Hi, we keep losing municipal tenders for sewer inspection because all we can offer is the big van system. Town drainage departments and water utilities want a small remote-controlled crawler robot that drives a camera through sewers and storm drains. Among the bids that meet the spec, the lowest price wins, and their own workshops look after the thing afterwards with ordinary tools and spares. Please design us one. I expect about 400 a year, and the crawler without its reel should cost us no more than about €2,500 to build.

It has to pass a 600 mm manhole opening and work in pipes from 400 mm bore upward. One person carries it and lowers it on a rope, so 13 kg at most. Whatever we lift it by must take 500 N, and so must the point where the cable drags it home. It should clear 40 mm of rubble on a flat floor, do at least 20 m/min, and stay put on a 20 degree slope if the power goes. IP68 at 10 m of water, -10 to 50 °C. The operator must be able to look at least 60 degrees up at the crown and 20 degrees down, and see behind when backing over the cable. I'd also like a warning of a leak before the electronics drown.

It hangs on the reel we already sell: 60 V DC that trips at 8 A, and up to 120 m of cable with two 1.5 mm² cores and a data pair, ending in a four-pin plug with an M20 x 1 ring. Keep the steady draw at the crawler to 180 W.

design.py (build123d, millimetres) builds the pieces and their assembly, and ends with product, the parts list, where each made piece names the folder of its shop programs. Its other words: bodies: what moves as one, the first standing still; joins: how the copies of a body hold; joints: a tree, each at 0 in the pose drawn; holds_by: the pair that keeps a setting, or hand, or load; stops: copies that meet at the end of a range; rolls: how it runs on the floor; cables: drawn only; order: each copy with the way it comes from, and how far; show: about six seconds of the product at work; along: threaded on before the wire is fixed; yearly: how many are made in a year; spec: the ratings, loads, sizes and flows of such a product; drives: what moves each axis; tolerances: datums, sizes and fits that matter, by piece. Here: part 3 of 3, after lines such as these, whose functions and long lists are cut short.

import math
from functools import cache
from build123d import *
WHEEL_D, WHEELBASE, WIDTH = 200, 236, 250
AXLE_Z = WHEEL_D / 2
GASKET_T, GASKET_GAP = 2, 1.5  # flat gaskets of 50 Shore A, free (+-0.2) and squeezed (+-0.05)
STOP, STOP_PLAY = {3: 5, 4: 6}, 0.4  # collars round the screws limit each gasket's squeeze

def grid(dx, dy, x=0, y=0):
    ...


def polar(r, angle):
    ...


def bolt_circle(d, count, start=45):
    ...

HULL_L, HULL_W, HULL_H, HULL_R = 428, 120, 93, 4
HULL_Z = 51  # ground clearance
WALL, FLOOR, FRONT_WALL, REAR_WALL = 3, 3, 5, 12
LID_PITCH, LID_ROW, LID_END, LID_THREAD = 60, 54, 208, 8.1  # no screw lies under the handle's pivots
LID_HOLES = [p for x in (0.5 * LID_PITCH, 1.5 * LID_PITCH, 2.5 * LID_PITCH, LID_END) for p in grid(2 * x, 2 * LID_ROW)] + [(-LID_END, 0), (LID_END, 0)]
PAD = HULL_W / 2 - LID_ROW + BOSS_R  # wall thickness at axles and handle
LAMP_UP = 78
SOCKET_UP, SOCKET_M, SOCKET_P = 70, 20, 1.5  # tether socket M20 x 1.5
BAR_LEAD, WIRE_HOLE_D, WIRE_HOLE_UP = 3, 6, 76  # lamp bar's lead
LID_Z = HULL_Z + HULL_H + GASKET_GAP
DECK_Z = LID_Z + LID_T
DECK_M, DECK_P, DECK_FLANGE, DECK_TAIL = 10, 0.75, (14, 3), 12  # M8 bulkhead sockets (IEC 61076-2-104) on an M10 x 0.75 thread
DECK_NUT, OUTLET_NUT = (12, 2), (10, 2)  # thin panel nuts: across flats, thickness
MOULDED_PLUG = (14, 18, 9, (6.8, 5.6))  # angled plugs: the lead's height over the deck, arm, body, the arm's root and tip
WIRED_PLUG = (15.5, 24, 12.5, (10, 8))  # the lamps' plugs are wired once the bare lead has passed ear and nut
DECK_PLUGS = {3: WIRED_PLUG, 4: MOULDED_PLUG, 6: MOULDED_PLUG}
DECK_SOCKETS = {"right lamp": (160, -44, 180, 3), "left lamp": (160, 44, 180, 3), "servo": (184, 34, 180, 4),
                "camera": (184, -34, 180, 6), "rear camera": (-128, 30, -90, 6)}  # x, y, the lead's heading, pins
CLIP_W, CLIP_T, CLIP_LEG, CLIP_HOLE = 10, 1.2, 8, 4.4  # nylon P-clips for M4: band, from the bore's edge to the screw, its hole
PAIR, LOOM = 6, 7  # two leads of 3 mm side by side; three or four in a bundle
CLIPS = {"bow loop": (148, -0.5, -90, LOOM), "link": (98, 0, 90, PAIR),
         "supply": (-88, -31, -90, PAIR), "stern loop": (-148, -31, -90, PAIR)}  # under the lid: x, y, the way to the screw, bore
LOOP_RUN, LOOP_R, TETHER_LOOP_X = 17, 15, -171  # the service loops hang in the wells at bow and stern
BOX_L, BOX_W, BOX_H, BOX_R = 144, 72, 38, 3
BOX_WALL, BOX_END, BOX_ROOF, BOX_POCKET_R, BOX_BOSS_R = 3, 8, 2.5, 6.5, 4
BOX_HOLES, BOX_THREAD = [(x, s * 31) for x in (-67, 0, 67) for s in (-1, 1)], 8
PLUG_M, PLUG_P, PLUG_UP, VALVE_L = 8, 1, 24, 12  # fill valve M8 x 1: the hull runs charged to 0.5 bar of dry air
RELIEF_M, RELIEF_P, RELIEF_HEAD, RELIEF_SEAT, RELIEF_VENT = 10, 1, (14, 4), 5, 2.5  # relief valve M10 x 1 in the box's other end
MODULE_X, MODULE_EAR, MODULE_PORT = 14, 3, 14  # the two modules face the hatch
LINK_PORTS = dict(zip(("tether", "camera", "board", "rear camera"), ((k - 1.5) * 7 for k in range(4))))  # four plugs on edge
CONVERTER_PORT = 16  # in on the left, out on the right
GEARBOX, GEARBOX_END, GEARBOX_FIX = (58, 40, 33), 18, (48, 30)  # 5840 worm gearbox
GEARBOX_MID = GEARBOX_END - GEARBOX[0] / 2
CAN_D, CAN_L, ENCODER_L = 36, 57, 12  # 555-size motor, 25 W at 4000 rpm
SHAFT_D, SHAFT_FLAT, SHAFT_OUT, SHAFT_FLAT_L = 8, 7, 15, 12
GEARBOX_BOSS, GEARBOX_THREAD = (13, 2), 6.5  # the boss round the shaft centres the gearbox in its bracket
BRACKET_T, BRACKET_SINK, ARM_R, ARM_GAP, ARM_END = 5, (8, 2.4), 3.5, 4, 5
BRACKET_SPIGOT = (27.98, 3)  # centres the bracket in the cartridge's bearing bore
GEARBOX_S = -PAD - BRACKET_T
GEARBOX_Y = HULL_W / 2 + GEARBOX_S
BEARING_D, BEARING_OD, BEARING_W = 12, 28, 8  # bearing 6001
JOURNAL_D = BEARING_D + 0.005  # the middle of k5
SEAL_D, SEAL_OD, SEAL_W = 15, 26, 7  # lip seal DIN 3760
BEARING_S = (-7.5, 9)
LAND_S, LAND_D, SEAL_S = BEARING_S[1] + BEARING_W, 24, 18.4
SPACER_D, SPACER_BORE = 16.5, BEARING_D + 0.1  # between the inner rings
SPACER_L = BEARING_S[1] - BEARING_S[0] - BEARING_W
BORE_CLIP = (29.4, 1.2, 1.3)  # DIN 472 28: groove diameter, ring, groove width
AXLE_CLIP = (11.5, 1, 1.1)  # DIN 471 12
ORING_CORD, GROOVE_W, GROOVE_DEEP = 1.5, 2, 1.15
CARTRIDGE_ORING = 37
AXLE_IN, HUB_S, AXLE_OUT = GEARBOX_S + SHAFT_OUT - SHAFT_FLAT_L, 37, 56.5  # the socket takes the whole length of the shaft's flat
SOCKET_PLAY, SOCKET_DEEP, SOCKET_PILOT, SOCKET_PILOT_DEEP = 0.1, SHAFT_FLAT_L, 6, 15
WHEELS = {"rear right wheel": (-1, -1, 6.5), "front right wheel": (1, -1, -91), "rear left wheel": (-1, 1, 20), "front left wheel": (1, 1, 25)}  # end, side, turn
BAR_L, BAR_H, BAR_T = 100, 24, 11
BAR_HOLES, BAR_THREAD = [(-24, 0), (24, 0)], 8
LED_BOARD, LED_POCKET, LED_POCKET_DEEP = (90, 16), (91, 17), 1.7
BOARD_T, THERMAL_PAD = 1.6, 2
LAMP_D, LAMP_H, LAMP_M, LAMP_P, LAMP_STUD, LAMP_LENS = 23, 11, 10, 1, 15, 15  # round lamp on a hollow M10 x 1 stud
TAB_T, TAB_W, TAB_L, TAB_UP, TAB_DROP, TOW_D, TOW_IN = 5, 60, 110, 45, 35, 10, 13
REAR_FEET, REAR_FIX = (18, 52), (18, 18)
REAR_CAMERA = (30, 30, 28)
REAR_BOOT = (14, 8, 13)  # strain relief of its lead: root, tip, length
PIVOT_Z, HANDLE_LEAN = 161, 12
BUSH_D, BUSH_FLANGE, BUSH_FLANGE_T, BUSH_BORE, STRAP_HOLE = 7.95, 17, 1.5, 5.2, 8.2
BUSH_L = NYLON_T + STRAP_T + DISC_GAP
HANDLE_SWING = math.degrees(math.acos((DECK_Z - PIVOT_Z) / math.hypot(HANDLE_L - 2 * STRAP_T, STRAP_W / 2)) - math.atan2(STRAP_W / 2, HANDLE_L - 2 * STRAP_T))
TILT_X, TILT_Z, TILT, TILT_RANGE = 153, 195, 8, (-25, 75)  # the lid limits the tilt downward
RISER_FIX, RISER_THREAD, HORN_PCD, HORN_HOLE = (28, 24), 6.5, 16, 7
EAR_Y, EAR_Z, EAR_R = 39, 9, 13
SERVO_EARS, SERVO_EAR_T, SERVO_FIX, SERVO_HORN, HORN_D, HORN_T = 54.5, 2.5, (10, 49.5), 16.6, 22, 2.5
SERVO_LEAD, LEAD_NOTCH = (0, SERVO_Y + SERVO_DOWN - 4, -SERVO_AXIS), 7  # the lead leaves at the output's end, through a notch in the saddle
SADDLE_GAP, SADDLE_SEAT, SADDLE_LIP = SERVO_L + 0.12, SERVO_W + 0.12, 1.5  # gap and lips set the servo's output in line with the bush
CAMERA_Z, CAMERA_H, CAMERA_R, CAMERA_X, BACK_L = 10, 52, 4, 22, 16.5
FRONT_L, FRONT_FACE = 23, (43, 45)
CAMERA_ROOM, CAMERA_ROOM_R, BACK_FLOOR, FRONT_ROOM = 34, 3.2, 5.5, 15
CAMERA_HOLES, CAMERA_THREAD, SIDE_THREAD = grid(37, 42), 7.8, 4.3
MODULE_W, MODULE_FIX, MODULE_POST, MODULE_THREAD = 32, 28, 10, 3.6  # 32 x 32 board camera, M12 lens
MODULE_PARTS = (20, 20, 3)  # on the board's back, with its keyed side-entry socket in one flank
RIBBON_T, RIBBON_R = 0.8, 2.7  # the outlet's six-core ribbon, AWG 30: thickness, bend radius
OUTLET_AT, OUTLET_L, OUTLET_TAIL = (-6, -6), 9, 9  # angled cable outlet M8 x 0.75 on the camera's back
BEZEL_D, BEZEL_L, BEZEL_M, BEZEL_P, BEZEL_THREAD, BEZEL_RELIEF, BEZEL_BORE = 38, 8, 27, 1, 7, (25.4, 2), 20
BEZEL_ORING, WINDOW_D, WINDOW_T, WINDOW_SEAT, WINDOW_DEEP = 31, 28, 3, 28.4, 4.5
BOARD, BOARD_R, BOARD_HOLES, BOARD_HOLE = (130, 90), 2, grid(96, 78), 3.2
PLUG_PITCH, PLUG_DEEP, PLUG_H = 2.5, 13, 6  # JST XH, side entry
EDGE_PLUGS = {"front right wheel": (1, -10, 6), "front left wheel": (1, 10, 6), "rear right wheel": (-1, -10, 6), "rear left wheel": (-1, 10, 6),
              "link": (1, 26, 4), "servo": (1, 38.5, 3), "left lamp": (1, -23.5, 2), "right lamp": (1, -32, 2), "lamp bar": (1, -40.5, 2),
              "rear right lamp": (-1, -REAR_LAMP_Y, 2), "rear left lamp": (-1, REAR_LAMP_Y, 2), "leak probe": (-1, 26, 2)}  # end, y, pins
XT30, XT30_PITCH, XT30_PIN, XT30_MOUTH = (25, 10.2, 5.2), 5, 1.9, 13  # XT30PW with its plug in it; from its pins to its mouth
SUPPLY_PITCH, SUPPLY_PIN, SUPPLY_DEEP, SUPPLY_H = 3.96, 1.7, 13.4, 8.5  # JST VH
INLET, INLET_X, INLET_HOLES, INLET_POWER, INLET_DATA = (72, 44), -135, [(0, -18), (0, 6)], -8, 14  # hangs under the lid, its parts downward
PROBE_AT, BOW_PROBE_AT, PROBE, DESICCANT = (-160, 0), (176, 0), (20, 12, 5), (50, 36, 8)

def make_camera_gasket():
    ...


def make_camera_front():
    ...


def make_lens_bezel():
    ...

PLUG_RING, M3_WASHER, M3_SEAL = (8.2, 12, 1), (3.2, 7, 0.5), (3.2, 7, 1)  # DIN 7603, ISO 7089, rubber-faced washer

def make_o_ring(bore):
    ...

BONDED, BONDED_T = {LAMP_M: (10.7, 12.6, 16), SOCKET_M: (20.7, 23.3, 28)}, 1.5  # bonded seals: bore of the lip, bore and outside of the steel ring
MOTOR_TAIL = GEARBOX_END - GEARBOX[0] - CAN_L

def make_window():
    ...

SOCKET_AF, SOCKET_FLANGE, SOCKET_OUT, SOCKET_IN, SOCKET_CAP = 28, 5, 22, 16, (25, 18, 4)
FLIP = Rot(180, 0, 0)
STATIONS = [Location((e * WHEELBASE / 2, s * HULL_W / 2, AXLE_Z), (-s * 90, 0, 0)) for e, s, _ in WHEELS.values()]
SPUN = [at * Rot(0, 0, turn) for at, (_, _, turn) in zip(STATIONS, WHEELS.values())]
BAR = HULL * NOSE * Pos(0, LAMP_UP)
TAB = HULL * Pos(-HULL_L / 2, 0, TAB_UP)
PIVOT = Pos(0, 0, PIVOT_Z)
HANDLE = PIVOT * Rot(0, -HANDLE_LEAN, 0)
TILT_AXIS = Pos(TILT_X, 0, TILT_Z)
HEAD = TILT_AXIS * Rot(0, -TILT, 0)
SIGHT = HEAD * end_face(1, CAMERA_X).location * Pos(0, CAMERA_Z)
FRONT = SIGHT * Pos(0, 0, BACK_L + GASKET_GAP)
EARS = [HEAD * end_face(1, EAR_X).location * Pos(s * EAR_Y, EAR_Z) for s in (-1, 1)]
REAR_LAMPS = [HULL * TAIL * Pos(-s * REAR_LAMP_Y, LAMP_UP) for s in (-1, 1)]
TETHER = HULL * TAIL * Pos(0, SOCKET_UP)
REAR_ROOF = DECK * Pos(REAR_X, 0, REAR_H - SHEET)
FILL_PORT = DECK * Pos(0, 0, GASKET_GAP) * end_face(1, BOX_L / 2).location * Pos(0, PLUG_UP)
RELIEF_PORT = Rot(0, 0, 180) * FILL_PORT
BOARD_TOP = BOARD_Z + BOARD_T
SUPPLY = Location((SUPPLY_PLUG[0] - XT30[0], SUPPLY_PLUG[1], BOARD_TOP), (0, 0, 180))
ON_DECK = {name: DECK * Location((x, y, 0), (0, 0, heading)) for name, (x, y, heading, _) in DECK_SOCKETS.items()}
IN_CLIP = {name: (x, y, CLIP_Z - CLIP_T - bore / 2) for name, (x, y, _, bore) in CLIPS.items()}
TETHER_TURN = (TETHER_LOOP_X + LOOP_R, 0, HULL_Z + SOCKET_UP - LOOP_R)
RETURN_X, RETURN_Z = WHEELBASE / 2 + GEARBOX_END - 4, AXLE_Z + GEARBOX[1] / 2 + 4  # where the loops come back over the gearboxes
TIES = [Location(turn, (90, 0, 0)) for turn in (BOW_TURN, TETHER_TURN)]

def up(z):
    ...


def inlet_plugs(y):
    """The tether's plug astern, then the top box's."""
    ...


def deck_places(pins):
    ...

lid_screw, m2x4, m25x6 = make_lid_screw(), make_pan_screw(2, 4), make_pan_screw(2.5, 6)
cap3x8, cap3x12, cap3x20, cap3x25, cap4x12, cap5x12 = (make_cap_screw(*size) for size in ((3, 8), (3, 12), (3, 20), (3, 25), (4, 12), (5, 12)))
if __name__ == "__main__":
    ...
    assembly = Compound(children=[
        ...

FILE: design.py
        *[SIGHT * Pos(*p, BACK_FLOOR + MODULE_POST + BOARD_T) * m2x4 for p in grid(MODULE_FIX, MODULE_FIX)],  # Camera module screw
        SIGHT * up(BACK_L) * make_camera_gasket(),  # Camera gasket
        FRONT * make_camera_front(),  # Camera front
        *[SIGHT * Pos(*p) * FLIP * cap3x25 for p in CAMERA_HOLES],  # Camera screw
        FRONT * up(FRONT_L - GROOVE_DEEP / 2) * make_o_ring(BEZEL_ORING + 0.4),  # Bezel O-ring
        FRONT * up(FRONT_L) * make_lens_bezel(),  # Lens bezel
        FRONT * up(FRONT_L + BEZEL_L - WINDOW_DEEP) * make_window(),  # Camera window
    ])


# ================================================================ product
def made(folder, material, finish, **more):
    return {"folder": folder, "material": material, "finish": finish, **more}


def bought(name, material, finish, grams, **more):
    return {"bought": name, "material": material, "finish": finish, "grams": grams, **more}


def screw(name):
    return {"bought": name, "material": "stainless steel 304", "finish": "stainless steel"}


def thread(d, pitch, start, end, at=(0, 0), male=False):
    return {"male": male, "d": d, "pitch": pitch, "from": [*at, start], "to": [*at, end]}


def copies(name, count, first=1):
    return [f"{name}-{k}" for k in range(first, first + count)]


def share(name, each, k):
    """The copies of a piece that belong to the k-th wheel or side."""
    return copies(name, each, (k - 1) * each + 1)


def point(at, x=0, y=0, z=0):
    return [round(v, 2) for v in (at * Pos(x, y, z)).position]


def way(at, x=0, y=0, z=1):
    return [round(v, 4) for v in (at * Pos(x, y, z)).position - at.position]


def put(names, side=(0, 0, 1), travel=40):
    return {"put": [names] if isinstance(names, str) else names, "from": list(side), "travel": travel}


def group(name, first, *steps):
    return {"group": name, "steps": [{"put": [first] if isinstance(first, str) else first}, *steps]}


AL, AL_SHEET, STAINLESS = "aluminium 6061-T6", "aluminium 5052-H32", "stainless steel 304"
BRIGHT, BLACK, SATIN = "aluminium", "black anodised", "stainless steel"
GEARMOTOR = "worm gear motor 24 V 40 rpm, 3 N m, 100:1, gearbox 58 x 40, 25 W motor 36 x 57, shaft 8 mm, Hall encoder, EMI capacitors"
TILT_SERVO = "underwater servo, standard size, oil-filled milled case with shaft seal, IP68 to 30 m, steel gears, 5 to 7.4 V, 2 N m, 180 deg, with potentiometer, potted lead and disc horn"
ROUND_LAMP = "sealed LED lamp 23 mm, 12 V 1.5 W, hollow stud M10 x 1, IP68"
REAR_UNIT = "sealed IP camera 30 mm cube, 2 MP, 12 V 1.5 W, IP68"
TETHER_UNIT = "sealed tether socket M20 x 1.5, 4 pins, 125 V 10 A, IP68"
PINS = {"Three": 3, "Four": 4, "Six": 6}  # lamps, servo and cameras can't be mixed up
PLUG_KINDS = {MOULDED_PLUG: "angled moulded cable plug M8", WIRED_PLUG: "angled field-wired cable plug M8, sealing on a lead of 3.5 to 5 mm"}
LAMP_SEAL, SOCKET_SEAL = "bonded seal M10, 10.7 x 16 x 1.5, nitrile, 400 bar", "bonded seal M20, 20.7 x 28 x 1.5, nitrile, 400 bar"

pieces = {
    "Hull": made("hull", AL, BRIGHT),
    "Lid": made("lid", AL, BRIGHT),
    "Lid gasket": made("lid_gasket", "rubber NBR", "#3d5f8f rubber"),
    "Top box": made("top_box", AL, BLACK),
    "Box gasket": made("box_gasket", "rubber NBR", "black rubber"),
    "Top cover": made("top_cover", STAINLESS, SATIN),
    "Tray": made("tray", AL_SHEET, BRIGHT),
    "Main board": made("main_board", "FR4", "green plastic"),
    "Inlet board": made("inlet_board", "FR4", "green plastic"),
    "Motor bracket": made("motor_bracket", AL, BRIGHT),
    "Cartridge": made("cartridge", AL, BLACK),
    "Bearing spacer": made("bearing_spacer", AL, BRIGHT),
    "Seal cap": made("seal_cap", STAINLESS, SATIN),
    "Axle": made("axle", "stainless steel 420", SATIN),
    "Rim": made("rim", "aluminium A356", BRIGHT, inside="black paint"),
    "Tyre": made("tyre", "rubber NR", "black rubber"),
    "Hub cap": made("hub_cap", "PP", "black plastic"),
    "Lamp bar": made("lamp_bar", AL, BLACK),
    "Lamp gasket": made("lamp_gasket", "rubber NBR", "black rubber"),
    "Thermal pad": made("thermal_pad", "silicone", "grey rubber"),
    "LED board": made("led_board", "FR4", "white plastic"),
    "Nose guard": made("nose_guard", STAINLESS, SATIN),
    "Tow tab": made("tow_tab", STAINLESS, SATIN),
    "Rear hood": made("rear_hood", STAINLESS, SATIN),
    "Handle": made("handle", STAINLESS, SATIN),
    "Grip": made("grip", AL, BRIGHT),
    "Handle plate": made("handle_plate", STAINLESS, SATIN),
    "Pivot bush": made("pivot_bush", "stainless steel 303", SATIN),
    "Camera riser": made("camera_riser", STAINLESS, SATIN),
    "Camera hood": made("camera_hood", STAINLESS, SATIN),
    "Servo saddle": made("servo_saddle", AL, BLACK),
    "Servo clamp": made("servo_clamp", AL, BLACK),
    "Idler pin": made("idler_pin", "stainless steel 303", SATIN),
    "Camera back": made("camera_back", AL, BLACK),
    "Camera gasket": made("camera_gasket", "rubber EPDM", "white rubber"),
    "Camera front": made("camera_front", AL, BLACK, threads=[thread(BEZEL_M, BEZEL_P, FRONT_L, FRONT_ROOM)]),
    "Lens bezel": made("lens_bezel", AL, BLACK, threads=[thread(BEZEL_M, BEZEL_P, -BEZEL_RELIEF[1], -BEZEL_THREAD, male=True)]),
    "Gearmotor": bought(GEARMOTOR, "zinc alloy", "zinc alloy", 435, threads=[thread(4, 0.7, 0, -GEARBOX_THREAD, p) for p in grid(*GEARBOX_FIX, GEARBOX_MID)]),
    "Gearmotor shaft": bought(GEARMOTOR, "steel", "steel", 18),
    "Tilt servo": bought(TILT_SERVO, "aluminium", "#a8323c paint", 60),
    "Servo output": bought(TILT_SERVO, "aluminium", BRIGHT, 5, threads=[thread(3, 0.5, SERVO_HORN, SERVO_HORN - 6)]
                           + [thread(3, 0.5, SERVO_HORN, SERVO_HORN - HORN_T, p) for p in bolt_circle(HORN_PCD, 4)]),
    "Tilt bush": bought("flanged plain bush 6 x 8 x 4, flange 12, plastic", "PA6", "dark grey plastic", 0.22),
    "Bearing outer ring": {"bought": "BEARING 6001"},
    "Bearing inner ring": {"bought": "BEARING 6001"},
    "Lip seal": bought("rotary shaft seal 15 x 26 x 7, short lip for pressure (TCV), nbr, 3 bar", "rubber NBR", "black rubber", 5.5),  # back to back, against water and charge, packed with waterproof grease

    "Scraper ring": bought("PTFE scraper ring 15.1 x 25.8 x 1", "PTFE", "white plastic", 0.75),
    "Bore circlip": bought("bore circlip DIN 472 28 x 1.2, groove 29.4 x 1.3", "stainless spring steel 301", SATIN, 1.8, flexible=True),
    "Axle circlip": bought("shaft circlip DIN 471 12 x 1, groove 11.5 x 1.1", "stainless spring steel 301", SATIN, 0.5, flexible=True),
    "Key": bought("parallel key DIN6885 A 4 x 4 x 16, stainless", "stainless steel 316", SATIN, 1.9),
    "Cartridge O-ring": {"bought": f"ORING {CARTRIDGE_ORING}x{ORING_CORD}", "material": "rubber NBR"},
    "Bezel O-ring": {"bought": f"ORING {BEZEL_ORING}x{ORING_CORD}", "material": "rubber NBR"},
    "Wheel washer": bought("mudguard washer 5.3 x 20 x 1.5, stainless", STAINLESS, SATIN, 3.4),
    **{f"{count}-pin deck socket": bought(f"bulkhead socket M8, {pins} pins, flatted thread M10 x 0.75 with O-ring, potted lead, 30 V 3 A, IP68 to 30 m", "brass", "nickel-plated", 7,
                                          threads=[thread(DECK_M, DECK_P, 0, -DECK_TAIL, male=True), thread(PLUG_M, PLUG_P, DECK_FLANGE[1], DECK_FLANGE[1] - 7)]) for count, pins in PINS.items()},
    **{f"{count}-pin deck plug": bought(f"{PLUG_KINDS[DECK_PLUGS[pins]]}, {pins} pins, with screw ring and O-ring, 30 V 3 A, IP68 to 30 m", "PA6", "black plastic", 5,
                                        threads=[thread(PLUG_M, PLUG_P, DECK_FLANGE[1], DECK_FLANGE[1] - 6, male=True)]) for count, pins in PINS.items()},
    "Deck socket nut, thread lock": bought("thin panel nut M10x0.75, hexagon 12, 2 thick, brass", "brass", "nickel-plated", 0.8, threads=[thread(DECK_M, DECK_P, 0, DECK_NUT[1])]),
    "Outlet nut, thread lock": bought("thin panel nut M8x0.75, hexagon 10, 2 thick, brass", "brass", "nickel-plated", 0.6, threads=[thread(PLUG_M, DECK_P, 0, OUTLET_NUT[1])]),
    # the charge reaches 0.8 bar in a hull at 75 C; the weakest seal bears 2 bar
    "Relief valve": bought("submersible pressure relief valve M10 x 1 with O-ring, stainless, opens at 1 bar, 150 L/min at 1.5 bar", "stainless steel 316", SATIN, 10,
                           threads=[thread(RELIEF_M, RELIEF_P, 0, -VALVE_L, male=True)]),
    "Fill valve": bought("flush Schrader fill valve M8 x 1 with sealing cap, stainless, 10 bar", "stainless steel 316", SATIN, 6, threads=[thread(PLUG_M, PLUG_P, 0, -VALVE_L, male=True)]),
    "Lead bush": bought("flanged rubber sealing sleeve for a 3 mm lead in a 6 mm hole, 2 bar", "rubber NBR", "black rubber", 0.4),
    "Sealing washer": bought("sealing washer M3, 3.2 x 7 x 1, stainless with bonded nitrile", STAINLESS, SATIN, 0.2),
    "Plug seal": bought("flat sealing ring DIN 7603 8 x 12 x 1, aluminium, for M8", "aluminium", BRIGHT, 0.16),
    "Lamp seal ring": bought(LAMP_SEAL, "stainless steel 316", SATIN, 0.89),
    "Lamp seal lip": bought(LAMP_SEAL, "rubber NBR", "black rubber", 0.07),
    "Socket seal ring": bought(SOCKET_SEAL, "stainless steel 316", SATIN, 2.2),
    "Socket seal lip": bought(SOCKET_SEAL, "rubber NBR", "black rubber", 0.17),
    "Hub shim": bought("shim ring 12 x 18 x 1, stainless, DIN 988", STAINLESS, SATIN, 1.1),
    "Tether socket": bought(TETHER_UNIT, "stainless steel 316", SATIN, 55, threads=[thread(SOCKET_M, SOCKET_P, 0, -SOCKET_IN, male=True), thread(SOCKET_M, 1, SOCKET_FLANGE + 1, SOCKET_OUT, male=True)]),
    "Socket cap": bought("sealing cap M20 x 1 with lanyard", "PA6", "black plastic", 6, threads=[thread(SOCKET_M, 1, SOCKET_CAP[2] - SOCKET_CAP[1], 0)]),
    "Lamp": bought(ROUND_LAMP, "aluminium", BLACK, 13, threads=[thread(LAMP_M, LAMP_P, 0, -LAMP_STUD, male=True)]),
    "Lamp lens": bought(ROUND_LAMP, "PC", "clear", 0.6),
    "Lamp nut": bought("panel nut M10 x 1, 14 across flats, stainless", STAINLESS, SATIN, 2, threads=[thread(LAMP_M, LAMP_P, 0, 3)]),
    "Headlamp lens": bought("plano-convex glass lens 18 mm", "glass", "clear", 2.3),
    "Camera window": bought("toughened glass disc 28 x 3", "glass", "clear", 4.6),
    "Camera module": bought("IP board camera 32 x 32, 2 MP, M12 lens, 12 V 1.5 W", "FR4", "black plastic", 16),
    "Camera post": bought("male-female hexagon standoff M2 x 10 + 3, brass", "brass", "brass", 0.8, threads=[thread(2, 0.4, 0, -3, male=True), thread(2, 0.4, MODULE_POST, MODULE_POST - 5)]),
    "Cable outlet": bought("angled sealed cable connector, flatted thread M8 x 0.75 with O-ring, 6 pins, IP68", "PA6", "black plastic", 5, threads=[thread(PLUG_M, DECK_P, 0, -OUTLET_TAIL, male=True)]),
    "Rear camera": bought(REAR_UNIT, "aluminium", BLACK, 45, threads=[thread(3, 0.5, 0, -6, p) for p in grid(*REAR_FIX)]),
    "Rear camera window": bought(REAR_UNIT, "glass", "clear", 1),
    "Supply converter": bought("DC-DC converter, quarter brick with plugs, 36 to 75 V in, 24 V 300 W out", "aluminium", "black plastic", 75),
    "Link module": bought("two-wire Ethernet link module with two camera ports and serial bridge, 12 V 3 W", "ABS", "dark grey plastic", 40),
    "Motor connector": bought("JST XH side-entry header with plug, 6 pins, 3 A", "PA6", "white plastic", 1.5),
    "Servo connector": bought("JST XH side-entry header with plug, 3 pins, 3 A", "PA6", "white plastic", 0.8),
    "Two-pin connector": bought("JST XH side-entry header with plug, 2 pins, 3 A", "PA6", "white plastic", 0.6),
    "Link connector": bought("JST XH side-entry header with plug, 4 pins, 3 A", "PA6", "white plastic", 1),
    "Supply connector": bought("XT30PW side-entry header with plug, 2 pins, 15 A", "PA6", "yellow plastic", 3),
    "Tether connector": bought("JST VH side-entry header with plug, 2 pins, 250 V 10 A", "PA6", "white plastic", 1.8),
    "Cable clip": bought(f"nylon P-clip {PAIR} mm, 10 wide, M4, black", "PA6", "black plastic", 0.65, flexible=True),
    "Loom clip": bought(f"nylon P-clip {LOOM} mm, 10 wide, M4, black", "PA6", "black plastic", 0.7, flexible=True),
    "Cable tie": bought("cable tie 2.5 x 100, nylon, 80 N", "PA66", "black plastic", 0.3, flexible=True),
    "Thermal gap pad": bought("soft self-adhesive thermal gap pad 16 x 36 x 3.5, 3 W/mK", "silicone", "grey rubber", 4),
    "Desiccant sachet": bought("self-adhesive molecular sieve sachet 0.5 g", "card", "white", 0.6),
    "Leak probe": bought("self-adhesive leak probe, two electrodes, with terminals for a second probe", "ABS", "blue plastic", 2),
    "Desiccant pack": bought("self-adhesive silica gel pack 10 g", "card", "white", 11),
    "Standoff": screw("STANDOFF M3x5"),
    "Nylon washer": bought("plastic washer M8, 8.4 x 16 x 1, thin, nylon", "PA6", "white plastic", 0.17),
    "Disc spring": bought("disc spring DIN 2093 C, 16 x 8.2 x 0.4, 154 N, stainless", "stainless spring steel 301", SATIN, 0.47, flexible=True),
    "Pivot nut": screw("ISO7040 M5"),
    "Servo washer": screw("ISO7089 M3"),
    # screws that have no thread lock, the wheels' seats and the faces of steel on aluminium are set in a sealing anti-seize paste
    **{name: screw(size) for size, names in {
        "ISO10642 M4x12": ["Lid screw"], "ISO7045 M2x4": ["Camera module screw"], "ISO7045 M2.5x6": ["Seal cap screw"],
        "ISO7045 M3x5": ["Idler screw, thread lock", "Spline screw, thread lock", "Hood screw, thread lock"], "ISO7045 M3x6": ["Horn screw, thread lock", "Cover screw", "Tray screw", "Board screw", "Rear camera screw"],
        "ISO7045 M3x8": ["Grip screw"], "ISO7045 M4x8": ["Plate screw, thread lock", "Riser screw, thread lock", "Clip screw, thread lock"], "ISO7045 M5x16": ["Pivot screw"],
        "ISO4762 M3x8": ["Module screw", "Servo screw, thread lock"], "ISO4762 M3x12": ["Box screw", "Lamp bar screw"], "ISO4762 M3x20": ["Clamp screw, thread lock"],
        "ISO4762 M3x25": ["Camera screw"], "ISO4762 M4x12": ["Cartridge screw, thread lock"], "ISO4762 M5x12": ["Tab screw, thread lock"],
        "ISO7380 M4x8": ["Motor screw, thread lock", "Guard screw, thread lock"], "ISO7380 M5x12": ["Wheel screw, thread lock", "Bracket screw, thread lock"]}.items() for name in names},
}
UP, DOWN, AHEAD, ASTERN, RIGHT, LEFT = (0, 0, 1), (0, 0, -1), (1, 0, 0), (-1, 0, 0), (0, -1, 0), (0, 1, 0)
LOOK, BEHIND, BELOW = way(SIGHT), way(SIGHT, z=-1), way(HEAD, z=-1)
NUMBERED = list(enumerate(WHEELS, 1))

bodies = {
    "hull": ["Hull-1"],
    **{name: [f"{piece}-{k}" for piece in ("Axle", "Bearing spacer", "Axle circlip", "Key", "Hub shim", "Rim", "Tyre", "Wheel washer", "Wheel screw, thread lock", "Hub cap", "Gearmotor shaft")]
       + share("Bearing inner ring", 2, k) for k, name in NUMBERED},
    "handle": ["Handle-1", "Grip-1", *copies("Grip screw", 3)],
    "head": [f"{piece}-1" for piece in ("Tilt servo", "Servo saddle", "Servo clamp", "Tilt bush", "Camera hood", "Camera back", "Cable outlet", "Desiccant sachet", "Camera module",
                                        "Outlet nut, thread lock", "Camera gasket", "Camera front", "Bezel O-ring", "Lens bezel", "Camera window")]
    + [copy for piece, count in (("Servo washer", 2), ("Servo screw, thread lock", 2), ("Clamp screw, thread lock", 2), ("Hood screw, thread lock", 10),
                                 ("Lamp", 2), ("Lamp lens", 2), ("Lamp nut", 2), ("Camera post", 4), ("Camera module screw", 4), ("Camera screw", 4)) for copy in copies(piece, count)],
}

CONNECTORS = copies("Motor connector", 4) + copies("Two-pin connector", 6) + ["Servo connector-1", "Link connector-1", "Supply connector-1"]
INLET_CONNECTORS = copies("Tether connector", 2) + copies("Two-pin connector", 2, 7)
SOCKETS = [copy for count, pins in PINS.items() for copy in copies(f"{count}-pin deck socket", len(deck_places(pins)))]
joins = [
    *[[f"Tyre-{k}", f"Rim-{k}", "overmould"] for k, _ in NUMBERED],  # vulcanised onto the primed barrel
    *[[f"Hub cap-{k}", f"Rim-{k}", "snap"] for k, _ in NUMBERED],
    *[[copy, f"Cartridge-{k}", "press"] for k, _ in NUMBERED for copy in share("Lip seal", 2, k)],
    *[[copy, f"Axle-{k}", "press"] for k, _ in NUMBERED for copy in share("Bearing inner ring", 2, k)],
    *[[copy, "Tray-1", "press"] for copy in copies("Standoff", 4)],
    *[[copy, "Main board-1", "solder"] for copy in CONNECTORS],
    *[[copy, "Inlet board-1", "solder"] for copy in INLET_CONNECTORS],
    *[[copy, "Lamp bar-1", "glue"] for copy in copies("Headlamp lens", 4)],
    *[[copy, "Tray-1", "glue"] for copy in copies("Thermal gap pad", 2)],
    ["Camera window-1", "Lens bezel-1", "glue"], ["Tilt bush-1", "Servo saddle-1", "press"],
    ["Lead bush-1", "Hull-1", "press"], ["Leak probe-1", "Hull-1", "glue"], ["Leak probe-2", "Hull-1", "glue"], ["Desiccant pack-1", "Hull-1", "glue"], ["Desiccant sachet-1", "Camera back-1", "glue"],
]


def drive_steps(k, side):
    out, inward = (0, side, 0), (0, -side, 0)
    rings = [[outer, inner] for outer, inner in zip(share("Bearing outer ring", 2, k), share("Bearing inner ring", 2, k))]
    draw = GEARBOX_S + SHAFT_OUT - AXLE_IN + 1
    return [
        group(f"cartridge {k}", f"Cartridge-{k}", *[put(seal, out, 25) for seal in share("Lip seal", 2, k)], put(f"Scraper ring-{k}", out, 10), put(f"Seal cap-{k}", out, 10),
              put(share("Seal cap screw", 3, k), out, 15), put(f"Axle-{k}", out, 55),  # through the lips on a fitting cone
              put(rings[1], inward), put(f"Bearing spacer-{k}", inward), put(rings[0], inward),  # pressed by their inner rings, onto shoulder and spacer, with the axle on the anvil
              put(f"Bore circlip-{k}", inward, 15), put(f"Axle circlip-{k}", inward, 10), put(f"Cartridge O-ring-{k}", inward, 20)),
        put(f"@cartridge {k}", out, 25), put(share("Cartridge screw, thread lock", 4, k), out, 20),
        group(f"motor {k}", [f"Gearmotor-{k}", f"Gearmotor shaft-{k}"], put(f"Motor bracket-{k}", out, 20), put(share("Motor screw, thread lock", 4, k), out, 15)),
        {"put": [f"@motor {k}"], "path": [[0, -side * draw, 0], [0, 0, HULL_H]]},  # the axle is turned until its keyway points the way of the shaft's flat
        put(f"Bracket screw, thread lock-{k}", UP, HULL_H),
    ]


def wheel_steps(k, side):
    out = (0, side, 0)
    return [put(f"Hub shim-{k}", out, 25), put(f"Key-{k}", way(SPUN[k - 1], 1, 0, 0), 10),
            group(f"wheel {k}", f"Rim-{k}", {"put": [f"Tyre-{k}"], "in_place": "poured"}),
            put(f"@wheel {k}", out, 50), put(f"Wheel washer-{k}", out, 15), put(f"Wheel screw, thread lock-{k}", out, 25), put(f"Hub cap-{k}", out, 12)]


def pivot_steps(k, side):
    out, inward = (0, side, 0), (0, -side, 0)
    return [*[put(disc, inward, 8) for disc in share("Disc spring", 2, k)], put(f"Pivot bush-{k}", inward, 10), put(f"Nylon washer-{k}", out, 8),
            put(f"Handle plate-{k}", out, 15), put(f"Pivot screw-{k}", out, 20), put(f"Pivot nut-{k}", inward, 8)]


SIDES = [(k, WHEELS[name][1]) for k, name in NUMBERED]
order = [
    {"put": ["Hull-1"]}, put("Lead bush-1", AHEAD, 15),
    group("lamp bar", "Lamp bar-1", put(copies("Headlamp lens", 4), AHEAD, 10), put("LED board-1", ASTERN, 10), put("Thermal pad-1", ASTERN, 10), put("Lamp gasket-1", ASTERN, 10)),
    put("@lamp bar", AHEAD, 20), put(copies("Sealing washer", 2), ASTERN, 10), put(copies("Lamp bar screw", 2), ASTERN, 20),
    put(["Socket seal ring-1", "Socket seal lip-1"], ASTERN, 10), put("Tether socket-1", ASTERN, 25), put("Socket cap-1", ASTERN, 20),
    *[put([f"Lamp seal ring-{k}", f"Lamp seal lip-{k}"], ASTERN, 10) for k in (1, 2)],
    put(["Lamp-3", "Lamp lens-3"], ASTERN, 25), put(["Lamp-4", "Lamp lens-4"], ASTERN, 25),
    put([*copies("Leak probe", 2), "Desiccant pack-1"], UP, HULL_H),
    *[step for k, side in SIDES for step in drive_steps(k, side)],
    group("board", "Main board-1", put(CONNECTORS, UP, 15)),
    group("tray", "Tray-1", put(copies("Standoff", 4), DOWN, 10), put(copies("Thermal gap pad", 2), UP, 10)),
    put("@tray"), put(copies("Tray screw", 4)), put("@board"), put(copies("Board screw", 4)),
    group("inlet", "Inlet board-1", put(INLET_CONNECTORS, DOWN, 15)),
    group("box", "Top box-1", put("Box gasket-1", DOWN, 10), put("Plug seal-1", AHEAD, 10), put("Fill valve-1", AHEAD, 15), put("Relief valve-1", ASTERN, 15)),
    # the sockets' crimped leads pass hole and nut before their housings are clipped on; both modules are plugged from above, and their
    # leads drawn straight and clipped, before the box goes on; the lid then meets the hull only by plugs at the edges of the two boards
    group("lid", "Lid-1", put(SOCKETS, UP, 15), put(copies("Deck socket nut, thread lock", len(SOCKETS)), DOWN, 15), put("@inlet", DOWN, 20), put(copies("Board screw", 2, 5), DOWN, 15),
          put(["Supply converter-1", "Link module-1"]), put(copies("Module screw", 8)),
          put([*copies("Cable clip", 3), "Loom clip-1"], DOWN, 15), put(copies("Clip screw, thread lock", len(CLIPS)), DOWN, 15), put("@box"), put(copies("Box screw", 6), DOWN, 20)),
    put("Lid gasket-1", UP, 10), {"put": copies("Cable tie", len(TIES)), "in_place": "tied"}, put("@lid"), put(copies("Lid screw", len(LID_HOLES)), UP, 20),
    group("rear camera", "Rear hood-1", put(["Rear camera-1", "Rear camera window-1"], DOWN), put(copies("Rear camera screw", 4), UP, 10)),
    put("@rear camera"), put("Top cover-1", UP, 50), put(copies("Cover screw", 8), UP, 15),
    put("Camera riser-1"), put(copies("Riser screw, thread lock", 4), UP, 15),
    group("bezel", "Lens bezel-1", put("Camera window-1", LOOK, 10)),
    group("camera", "Camera back-1", put("Cable outlet-1", BEHIND, 15), put("Outlet nut, thread lock-1", LOOK, 20),
          put("Desiccant sachet-1", LOOK, 20), put(copies("Camera post", 4), LOOK, 20), put("Camera module-1", LOOK, 10),
          put(copies("Camera module screw", 4), LOOK, 10), put("Camera gasket-1", LOOK), put("Camera front-1", LOOK), put(copies("Camera screw", 4), BEHIND, 30),
          put("Bezel O-ring-1", LOOK, 10), put("@bezel", LOOK, 15)),
    group("servo", "Servo saddle-1", put("Tilt bush-1", LEFT, 10), {"put": ["Tilt servo-1", "Servo output-1"], "path": [[0, -SADDLE_LIP - 0.2, 0], [40 * v for v in BEHIND]]},
          put(copies("Servo washer", 2), RIGHT, 20), put(copies("Servo screw, thread lock", 2), RIGHT, 20), put("Servo clamp-1", RIGHT, 20), put(copies("Clamp screw, thread lock", 2), RIGHT, 25)),
    group("head", "Camera hood-1", put("@camera", LOOK, 30), put("@servo", BEHIND, 30),
          put(copies("Hood screw, thread lock", 5), RIGHT, 10), put(copies("Hood screw, thread lock", 5, 6), LEFT, 10),
          put(["Lamp-1", "Lamp lens-1"], LOOK, 20), put(["Lamp-2", "Lamp lens-2"], LOOK, 20), put(copies("Lamp nut", 2), BEHIND, 15)),  # then their plugs are wired
    put("@head"), put("Idler pin-1", LEFT, 12), put(copies("Idler screw, thread lock", 4), LEFT, 10),
    put([*copies("Horn screw, thread lock", 4), "Spline screw, thread lock-1"], RIGHT, 10),
    *[{"put": [f"{count}-pin deck plug-{k}"], "path": [[0, 0, 8], [0, math.copysign(40, at.position.Y), 0]]}
      for count, pins in reversed(PINS.items()) for k, at in enumerate(deck_places(pins), 1)],
    put("Nose guard-1", AHEAD, 25), put(copies("Guard screw, thread lock", 3), DOWN, 15),
    put("Tow tab-1", ASTERN, 15), put(copies("Tab screw, thread lock", 4), ASTERN, 15),
    group("handle", "Handle-1", put("Grip-1", way(HANDLE, z=-1), 15), put(copies("Grip screw", 3), way(HANDLE), 12),
          *pivot_steps(1, -1), *pivot_steps(2, 1)),  # its pivots are made up on the bench, and it comes off whole
    put("@handle", UP, 60), put(copies("Plate screw, thread lock", 4), RIGHT, 15), put(copies("Plate screw, thread lock", 4, 5), LEFT, 15),
    *[step for k, side in SIDES for step in wheel_steps(k, side)],
]

# Supply: 60 V, 10 A from the surface unit, whose electronic breaker (8 A, reset by the operator) and latching stop button cut the tether and so all drives.
#   60 V: tether (2 x 1.5 mm2; 2.8 ohm at 120 m, 3.1 at 50 C) -> socket -> 2 x AWG 16 -> inlet board (fuse, polarity switch, surge clamp) -> 2 x AWG 16 -> supply converter.
#         With all wheels stalled it draws 258 W: 6 A at 43 V, or 6.5 A at 40 V on a hot tether, against the converter's least 36 V.
#         That is 65 % of the inlet's 10 A fuse, which sits in a holder and only backs up the surface breaker.
#   24 V, 12.5 A: converter -> 2 x AWG 16 silicone -> XT30 (15 A) -> main board (polarity switch Q1); 6.9 A at rated torque, 10 A with all wheels stalled.
#         The converter's own current limit guards this trunk, and restarts by itself. Each branch has a 4 A fuse, which it can clear with three times that current:
#         F1 to F4 for the bridges (2.1 A each at most), F5 for the four converters (1.5 A). A shorted drive leaves the other wheels, the lamps and the link alive.
#   24 V: bridges U1 to U4 (2.1 A limit each, which sets the peak torque) -> the four gearmotors; their Hall encoders (3.3 V) share the six-core leads.
#         The tyres slip at about 2 N m. The controller cuts a wheel that has stalled for 2 s, and lowers the bridges' duty once its temperature sensor reads 75 C.
#   12 V, 2 A: U7 -> a resettable fuse for each lead -> lamp bar and camera lamps (dimmer Q2), rear lamps (dimmer Q3).
#   12 V, 1 A: U10 -> link module, and through it both cameras; no lamp hangs on this rail.
#   6.5 V, 2 A (which sets the servo's peak): U8 -> tilt servo, with its pulse from the controller.
#   3.3 V, 1 A: U9 -> controller, both leak probes in parallel, and the sensors for tilt, temperature and the hull's charge.
#   Data: tether pair <-> inlet board <-> link module <-> both cameras, and the controller's serial line. The worm gears hold: there are no brakes.
# No slack lies in the top box or over the boards. Four clips under the lid and two ties gather the leads between lid and hull into three loops, which hang in
# the open wells at bow and stern, 20 mm and more inside the gasket: the lid lifts 100 mm, and its plugs can be pulled. Every lead on deck unplugs from outside.
LEAD_Z = BOARD_TOP + PLUG_H / 2
RUN_Z = LID_Z - 4.5  # leads to the hatch run under the lid
PORT_Z = DECK_Z + MODULE_PORT
BEND = 9.5  # least radius of the 3 mm leads
PIGTAIL_Z = DECK_Z - DECK_TAIL - BEND
CORE_D, CORES = 3, {-1: "red plastic", 1: "black plastic"}  # twin silicone lead, AWG 16: its right and its left core
UNDER_HEAD = DECK_Z + 12  # the head's leads pass between the riser's cheeks, below its sweep


def cable(d, *points, finish="black rubber"):
    return {"d": d, "finish": finish, "through": [[p[2] if len(p) > 2 else "hull", [round(v, 2) for v in p[0]], [round(v, 3) for v in p[1]]] for p in points]}


def at_board(name):
    end, y, _ = EDGE_PLUGS[name]
    return (end * (BOARD[0] / 2 + 2), y, LEAD_Z), (-end, 0, 0)


def at_plug(at, x=0, z=0, leaving=False):
    return point(at, x, 0, z), way(at, 1 if leaving else -1, 0, 0)


def on_deck(name):
    lead, arm = DECK_PLUGS[DECK_SOCKETS[name][3]][:2]
    return at_plug(ON_DECK[name], arm, lead)


def under_deck(name, heading):
    """Down from a deck socket, and round to the level."""
    x, y = DECK_SOCKETS[name][:2]
    dx, dy = polar(1, heading)
    return ((x, y, DECK_Z - DECK_TAIL), DOWN), ((x + dx * BEND, y + dy * BEND, PIGTAIL_Z), (dx, dy, 0))


def strand(path, across, out=0):
    """One lead of a loom whose middle follows the path: so far to the left, and so far above it where it runs ahead."""
    return [((x - out * w / math.hypot(u, w), y + across, z + out * u / math.hypot(u, w)), (u, v, w)) for (x, y, z), (u, v, w) in path]


def through_clip(name):
    """Away from the hull's middle."""
    x, y, z = IN_CLIP[name]
    e = math.copysign(1, x)
    return [((x + s * e * CLIP_W / 2, y, z), (e, 0, 0)) for s in (-1, 1)]


def service_loop(name):
    """Through its clip, round in the well at that end of the hull, and back over the gearboxes."""
    x, y, z = IN_CLIP[name]
    e = math.copysign(1, x)
    x += e * LOOP_RUN
    return [*through_clip(name), ((x, y, z), (e, 0, 0)), ((x + e * LOOP_R, y, z - LOOP_R), DOWN), ((x, y, z - 2 * LOOP_R), (-e, 0, 0)),
            (((x + e * RETURN_X) / 2, y, (z + RETURN_Z) / 2 - LOOP_R), (-e, 0, 1.5)), ((e * RETURN_X, y, RETURN_Z), (-e, 0, 0))]


def motor_lead(name):
    e, s, _ = WHEELS[name]
    x, y, z = WHEELBASE / 2 + MOTOR_TAIL - ENCODER_L / 2, GEARBOX_Y - GEARBOX[2] / 2, AXLE_Z - CAN_D / 2 + 1
    return cable(3, ((e * x, s * y, z), DOWN), ((e * (x + 12), s * (y - 4), z - 12), (e, -0.4 * s, 0)), ((e * 62, s * 5, z - 3), (e, 0, 0.8)),
                 ((e * 90, s * 5, LEAD_Z - 14), UP), ((e * 77, s * 9, LEAD_Z), (-e, 0.2 * s, 0)), at_board(name), finish="red plastic")


def bow_lead(name, start, side, level, **finish):
    """One of the four leads of the bow loom, to its plug on the board."""
    off = (LOOM - 3) / math.sqrt(8)
    return cable(3, *start, *strand(service_loop("bow loop"), side * off, level * off), at_board(name), **finish)


def camera_lamp_lead(name, k):
    """Back past the tilt axis, so that its length hardly changes, and round into its plug."""
    (x, y, z), _ = plug = on_deck(name)
    side = math.copysign(1, y)
    return cable(3.5, (point(EARS[k], z=-LAMP_STUD), BEHIND, "head"), ((TILT_X - 10, side * (EAR_Y + 1), TILT_Z + 3), (-1, 0, -0.35)),
                 ((x - 13, y, z + 13), DOWN), plug)


def tilt_loop(name, level, y):
    """Astern under the head, and round a flat loop on the deck that gives up to 40 mm as the head looks up and takes 15 as it looks down."""
    (x, lane, z), _ = plug = on_deck(name)
    r, turn = abs(lane - y) / 2, TILT_X - 44
    return ((level, y, UNDER_HEAD), ASTERN), ((turn + r, y, UNDER_HEAD), ASTERN), ((turn, (y + lane) / 2, (UNDER_HEAD + z) / 2), (0, lane - y, 0)), ((turn + r, lane, z), AHEAD), plug


def camera_ribbon():
    """Long enough to be plugged with the board held over the open housing; it folds behind the board as that goes onto its posts."""
    (x, y), r = OUTLET_AT, RIBBON_R
    turn, z = CAMERA_ROOM / 2 - RIBBON_T - r, BACK_FLOOR + MODULE_POST - MODULE_PARTS[2] / 2
    path = [(x, OUTLET_TAIL, LOOK), (x + r, OUTLET_TAIL + r, LEFT), (turn, z - 2 * r, LEFT), (turn + r, z - r, LOOK), (turn, z, RIGHT), (MODULE_PARTS[0] / 2, z, RIGHT)]
    return cable(RIBBON_T, *[(point(SIGHT, across, y, along), heading, "head") for across, along, heading in path], finish="grey plastic")


def from_module(side, y, go):
    """From the module on that side down through the hatch, and along the lid toward the bow (or the stern)."""
    x = side * (MODULE_X - BEND - 1)
    return [((side * MODULE_X, y, PORT_Z), (-side, 0, 0)), ((x, y, (RUN_Z + PORT_Z) / 2), DOWN), ((x + go * (BEND + 1), y, RUN_Z), (go, 0, 0)), ((go * 36, y, RUN_Z + 1), (go, 0, 0))]


def tether_leads(row, plug_z, side, port, across, place, finish):
    """One core or pair: from the socket round the loop in the stern to the inlet board, and from its module to that board."""
    aft, fore = (at_plug(at, z=plug_z) for at in inlet_plugs(row))
    x, z, (_, lane, top) = TETHER_LOOP_X, HULL_Z + SOCKET_UP, aft[0]
    tied = [((SOCKET_IN - HULL_L / 2 - BONDED_T, 0, z), AHEAD), ((x, 0, z), AHEAD), (TETHER_TURN, DOWN)]
    free = [((x, lane / 2, z - 2.5 * LOOP_R), (-1, lane / 30, 0)), ((x - LOOP_R, lane, z - 1.5 * LOOP_R), UP), ((x - LOOP_R, lane, top - LOOP_R + 2), UP), aft]
    return [cable(CORE_D, *strand(tied, *place), *strand(free, across), finish=finish), cable(CORE_D, *strand([*from_module(side, port, -1), fore], across), finish=finish)]


def supply_lead(side):
    """One core from the converter through both stern clips and their loop to the board."""
    run = [*from_module(-1, -CONVERTER_PORT, -1), *through_clip("supply"), *service_loop("stern loop")]
    return cable(CORE_D, *strand(run, side * CORE_D / 2), *strand([at_plug(SUPPLY, z=XT30[2] / 2)], side * XT30_PITCH / 2), finish=CORES[side])


cables = [
    *[motor_lead(name) for name in WHEELS],
    camera_lamp_lead("right lamp", 0), camera_lamp_lead("left lamp", 1),
    cable(3.2, (point(HEAD, *SERVO_LEAD), BELOW, "head"), (point(HEAD, *SERVO_LEAD[:2], -18), BELOW, "head"), *tilt_loop("servo", TILT_X - 10, SERVO_LEAD[1])),
    cable(4, (point(SIGHT, OUTLET_AT[0], OUTLET_AT[1] - 9, -OUTLET_L / 2), BELOW, "head"), (point(SIGHT, OUTLET_AT[0], -CAMERA_H / 2, -OUTLET_L / 2), BELOW, "head"),
          *tilt_loop("camera", TILT_X + 3, OUTLET_AT[0])),
    cable(4, (point(REAR_ROOF, REAR_CAMERA[0] / 2 + REAR_BOOT[2], 0, -REAR_CAMERA[2] / 2), AHEAD), ((-141, -1, DECK_Z + MOULDED_PLUG[0] + 3), (1, 0, -0.2)), on_deck("rear camera")),
    *[bow_lead(name, [*under_deck(name, -s * 135), ((131, s * 13, PIGTAIL_Z + 4), (0, -s, 0.1))], s, -1) for name, s in (("right lamp", -1), ("left lamp", 1))],
    bow_lead("servo", [*under_deck("servo", 190), ((143, 27, PIGTAIL_Z + 8), ASTERN), ((130, 14, PIGTAIL_Z + 8), RIGHT)], 1, 1),
    bow_lead("link", [*from_module(1, LINK_PORTS["board"], 1), *strand(through_clip("link"), PAIR / 4)], -1, 1, finish="grey plastic"),
    cable(3, *from_module(1, LINK_PORTS["camera"], 1), *strand(through_clip("link"), -PAIR / 4), ((142, -31, RUN_Z), (1, -0.2, 0)),
          *[(p, [-v for v in heading]) for p, heading in under_deck("camera", 180)[::-1]]),
    cable(3, *under_deck("rear camera", 0), ((-62, 19, RUN_Z - 4), (1, -0.4, 0)), ((-36, LINK_PORTS["rear camera"], RUN_Z - 3), (1, 0, 0.1)),
          *[(p, [-v for v in heading]) for p, heading in from_module(1, LINK_PORTS["rear camera"], -1)[2::-1]]),
    *tether_leads(INLET_DATA, PLUG_H / 2, 1, LINK_PORTS["tether"], 0, polar(LOOM / 4, 180), "blue plastic"),
    *[lead for s in CORES for lead in tether_leads(INLET_POWER, SUPPLY_H / 2, -1, CONVERTER_PORT, s * SUPPLY_PITCH / 2, polar(LOOM / 4, s * 60), CORES[s])],
    *[supply_lead(side) for side in CORES],
    camera_ribbon(),
    cable(BAR_LEAD, (point(BAR, 0, WIRE_HOLE_UP - LAMP_UP, GASKET_GAP + LED_POCKET_DEEP - BOARD_T), ASTERN), ((HULL_L / 2 - PAD - 2, 0, HULL_Z + WIRE_HOLE_UP), ASTERN),
          ((178, -16, RETURN_Z), (-1, -1, 0)), ((RETURN_X, EDGE_PLUGS["lamp bar"][1], RETURN_Z - 1), ASTERN), at_board("lamp bar"), finish="yellow plastic"),
    *[cable(3, (point(at, z=BONDED_T - LAMP_STUD), AHEAD), at_board(name)) for at, name in zip(REAR_LAMPS, ("rear right lamp", "rear left lamp"))],
    cable(2, ((*PROBE_AT, HULL_Z + FLOOR + PROBE[2]), UP), ((-150, 26, 100), UP), ((-RETURN_X, 26, RETURN_Z - 1), AHEAD), at_board("leak probe"), finish="white plastic"),
    # from the bow probe along the floor, past the desiccant, to the stern one
    cable(2, *[((x, y, HULL_Z + FLOOR + PROBE[2] / 2), ASTERN) for x, y in ((BOW_PROBE_AT[0] - PROBE[0] / 2, 0), (40, 24), (-40, 24), (PROBE_AT[0] + PROBE[0] / 2, 0))],
          finish="white plastic"),
    # the cap's lanyard: a cord that carries no current
    cable(2, (point(TETHER, 0, SOCKET_CAP[0] / 2, BONDED_T + SOCKET_OUT), UP), (point(TETHER, 0, 30, 13.5), AHEAD), (point(TETHER, 0, SOCKET_AF / 2, BONDED_T + SOCKET_FLANGE / 2), DOWN)),
]

product = {
    "name": "Pipe inspection crawler robot",
    "yearly": 400,
    "pieces": pieces,
    "bodies": bodies,
    "joins": joins,
    "joints": [
        *[{"name": name, "type": "hinge", "on": "hull", "moves": name, "at": point(at), "axis": [0, 1, 0]} for name, at in zip(WHEELS, STATIONS)],
        {"name": "camera tilt", "type": "hinge", "on": "hull", "moves": "head", "at": point(TILT_AXIS), "axis": [0, -1, 0], "range": [a - TILT for a in TILT_RANGE]},  # the controller's limits
        {"name": "handle", "type": "hinge", "on": "hull", "moves": "handle", "at": point(PIVOT), "axis": [0, 1, 0],
         "range": [round(HANDLE_LEAN + s * HANDLE_SWING, 1) for s in (-1, 1)], "holds_by": ["Disc spring-1", "Handle-1"]},
    ],
    "stops": [{"joint": "handle", "at": round(HANDLE_LEAN + s * HANDLE_SWING, 1), "between": ["Handle-1", "Lid-1"]} for s in (-1, 1)],
    "drives": [
        *[{"joint": name, "by": [f"Gearmotor-{k}", f"Gearmotor shaft-{k}"], "rated": 3, "peak": 4.5, "speed": 240} for k, name in NUMBERED],
        {"joint": "camera tilt", "by": ["Tilt servo-1", "Servo output-1"], "rated": 0.65, "peak": 1.5, "speed": 120},
    ],
    "rolls": {"along": [1, 0, 0], "wheels": [[name, f"Tyre-{k}"] for k, name in NUMBERED]},

    "tolerances": {
        "Axle": {"general": "ISO 2768-mK", "datums": [[(BEARING_D + 1) / 2, 0, LAND_S], [JOURNAL_D / 2, 0, 0]],
                 "features": [{"at": [JOURNAL_D / 2, 0, BEARING_S[1]], "size": "js5", "ra": 0.4},
                              {"at": [SEAL_D / 2, 0, SEAL_S + SEAL_W], "size": "h9", "ra": 0.4},
                              {"at": [(AXLE_CLIP[0] + BEARING_D) / 4, 0, BEARING_S[0] - AXLE_CLIP[2]], "place": 0.03},
                              {"at": [-(SHAFT_D + SOCKET_PLAY) / 2, 0, AXLE_IN + SOCKET_DEEP / 2], "position": 0.04}]},
        "Cartridge": {"general": "ISO 2768-mK", "datums": [[(LAND_D + BEARING_OD) / 4, 0, LAND_S], [BEARING_OD / 2, 0, BEARING_S[1] - 4]],
                      "features": [{"at": [BEARING_OD / 2, 0, BEARING_S[1]], "size": "H7", "ra": 0.8},
                                   {"at": [SEAL_OD / 2, 0, SEAL_S + SEAL_W], "size": "H8"},
                                   {"at": [(BORE_CLIP[0] + BEARING_OD) / 4, 0, BEARING_S[0] - BORE_CLIP[2]], "place": 0.03}]},
        "Bearing spacer": {"general": "ISO 2768-mK", "datums": [[SPACER_BORE / 2 + 1, 0, 0]], "features": [{"at": [SPACER_BORE / 2 + 1, 0, SPACER_L], "place": 0.03}]},
        "Motor bracket": {"general": "ISO 2768-mK", "datums": [[GEARBOX_MID - 10, 0, BRACKET_T], [BRACKET_SPIGOT[0] / 2, 0, BRACKET_T + 1]],
                          "features": [{"at": [BRACKET_SPIGOT[0] / 2, 0, BRACKET_T + 1], "size": "js7"}, {"at": [GEARBOX_BOSS[0] / 2, 0, 1], "size": "H7", "position": 0.03}]},
        "Pivot bush": {"general": "ISO 2768-mK", "datums": [[BUSH_BORE / 2 + 0.5, 0, 0]], "features": [{"at": [BUSH_D / 2 + 2, 0, -BUSH_L], "place": 0.05}]},
        # each gasket's collars, from its face
        **{name: {"general": "ISO 2768-mK", "datums": [face], "features": [{"at": [x + STOP[m] / 2 - 0.4, y, face[2] + side * GASKET_GAP], "place": 0.05} for x, y in holes]}
           for name, face, side, m, holes in (("Hull", [0, LID_ROW, HULL_H], 1, 4, LID_HOLES), ("Top box", [BOX_L / 2 - BOX_END / 2, 0, 0], -1, 3, BOX_HOLES),
                                              ("Lamp bar", [0, BAR_H / 2 - 1.5, 0], -1, 3, BAR_HOLES), ("Camera back", [0, CAMERA_H / 2 - 4, BACK_L], 1, 3, CAMERA_HOLES))},
    },
    "cables": cables,
    "order": order,
    "show": [
        {"move": {"handle": -75}, "seconds": 0.8}, {"light": True, "seconds": 0.3}, {"move": {"roll": 400}, "seconds": 1.6},
        {"move": {"camera tilt": 62}, "seconds": 1}, {"move": {"camera tilt": -30}, "seconds": 1}, {"move": {"camera tilt": 0, "roll": 0}, "seconds": 1.6},
        {"move": {"handle": 0}, "seconds": 0.7},
    ],
    "spec": {
        "grams": 10000,
        "volts": 60, "watts": 180, "ip": 68, "depth_m": 10, "celsius": [-10, 50], "use": "vehicle, outdoor, wet",
        "loads": [{"on": "Grip-1", "newtons": 500, "way": way(HANDLE)}, {"on": "Tow tab-1", "newtons": 500, "way": list(ASTERN), "at": point(TAB, TOW_IN - TAB_L)},
                  {"in": "Hull-1", "bar": 1.5}],  # an air line left on, with the relief valve wide open
        "flows": [{"of": "air", "bar": 1.5, "in": point(FILL_PORT, z=PLUG_RING[2] - VALVE_L + 1), "out": point(RELIEF_PORT, z=1 - VALVE_L)}],
    },
}
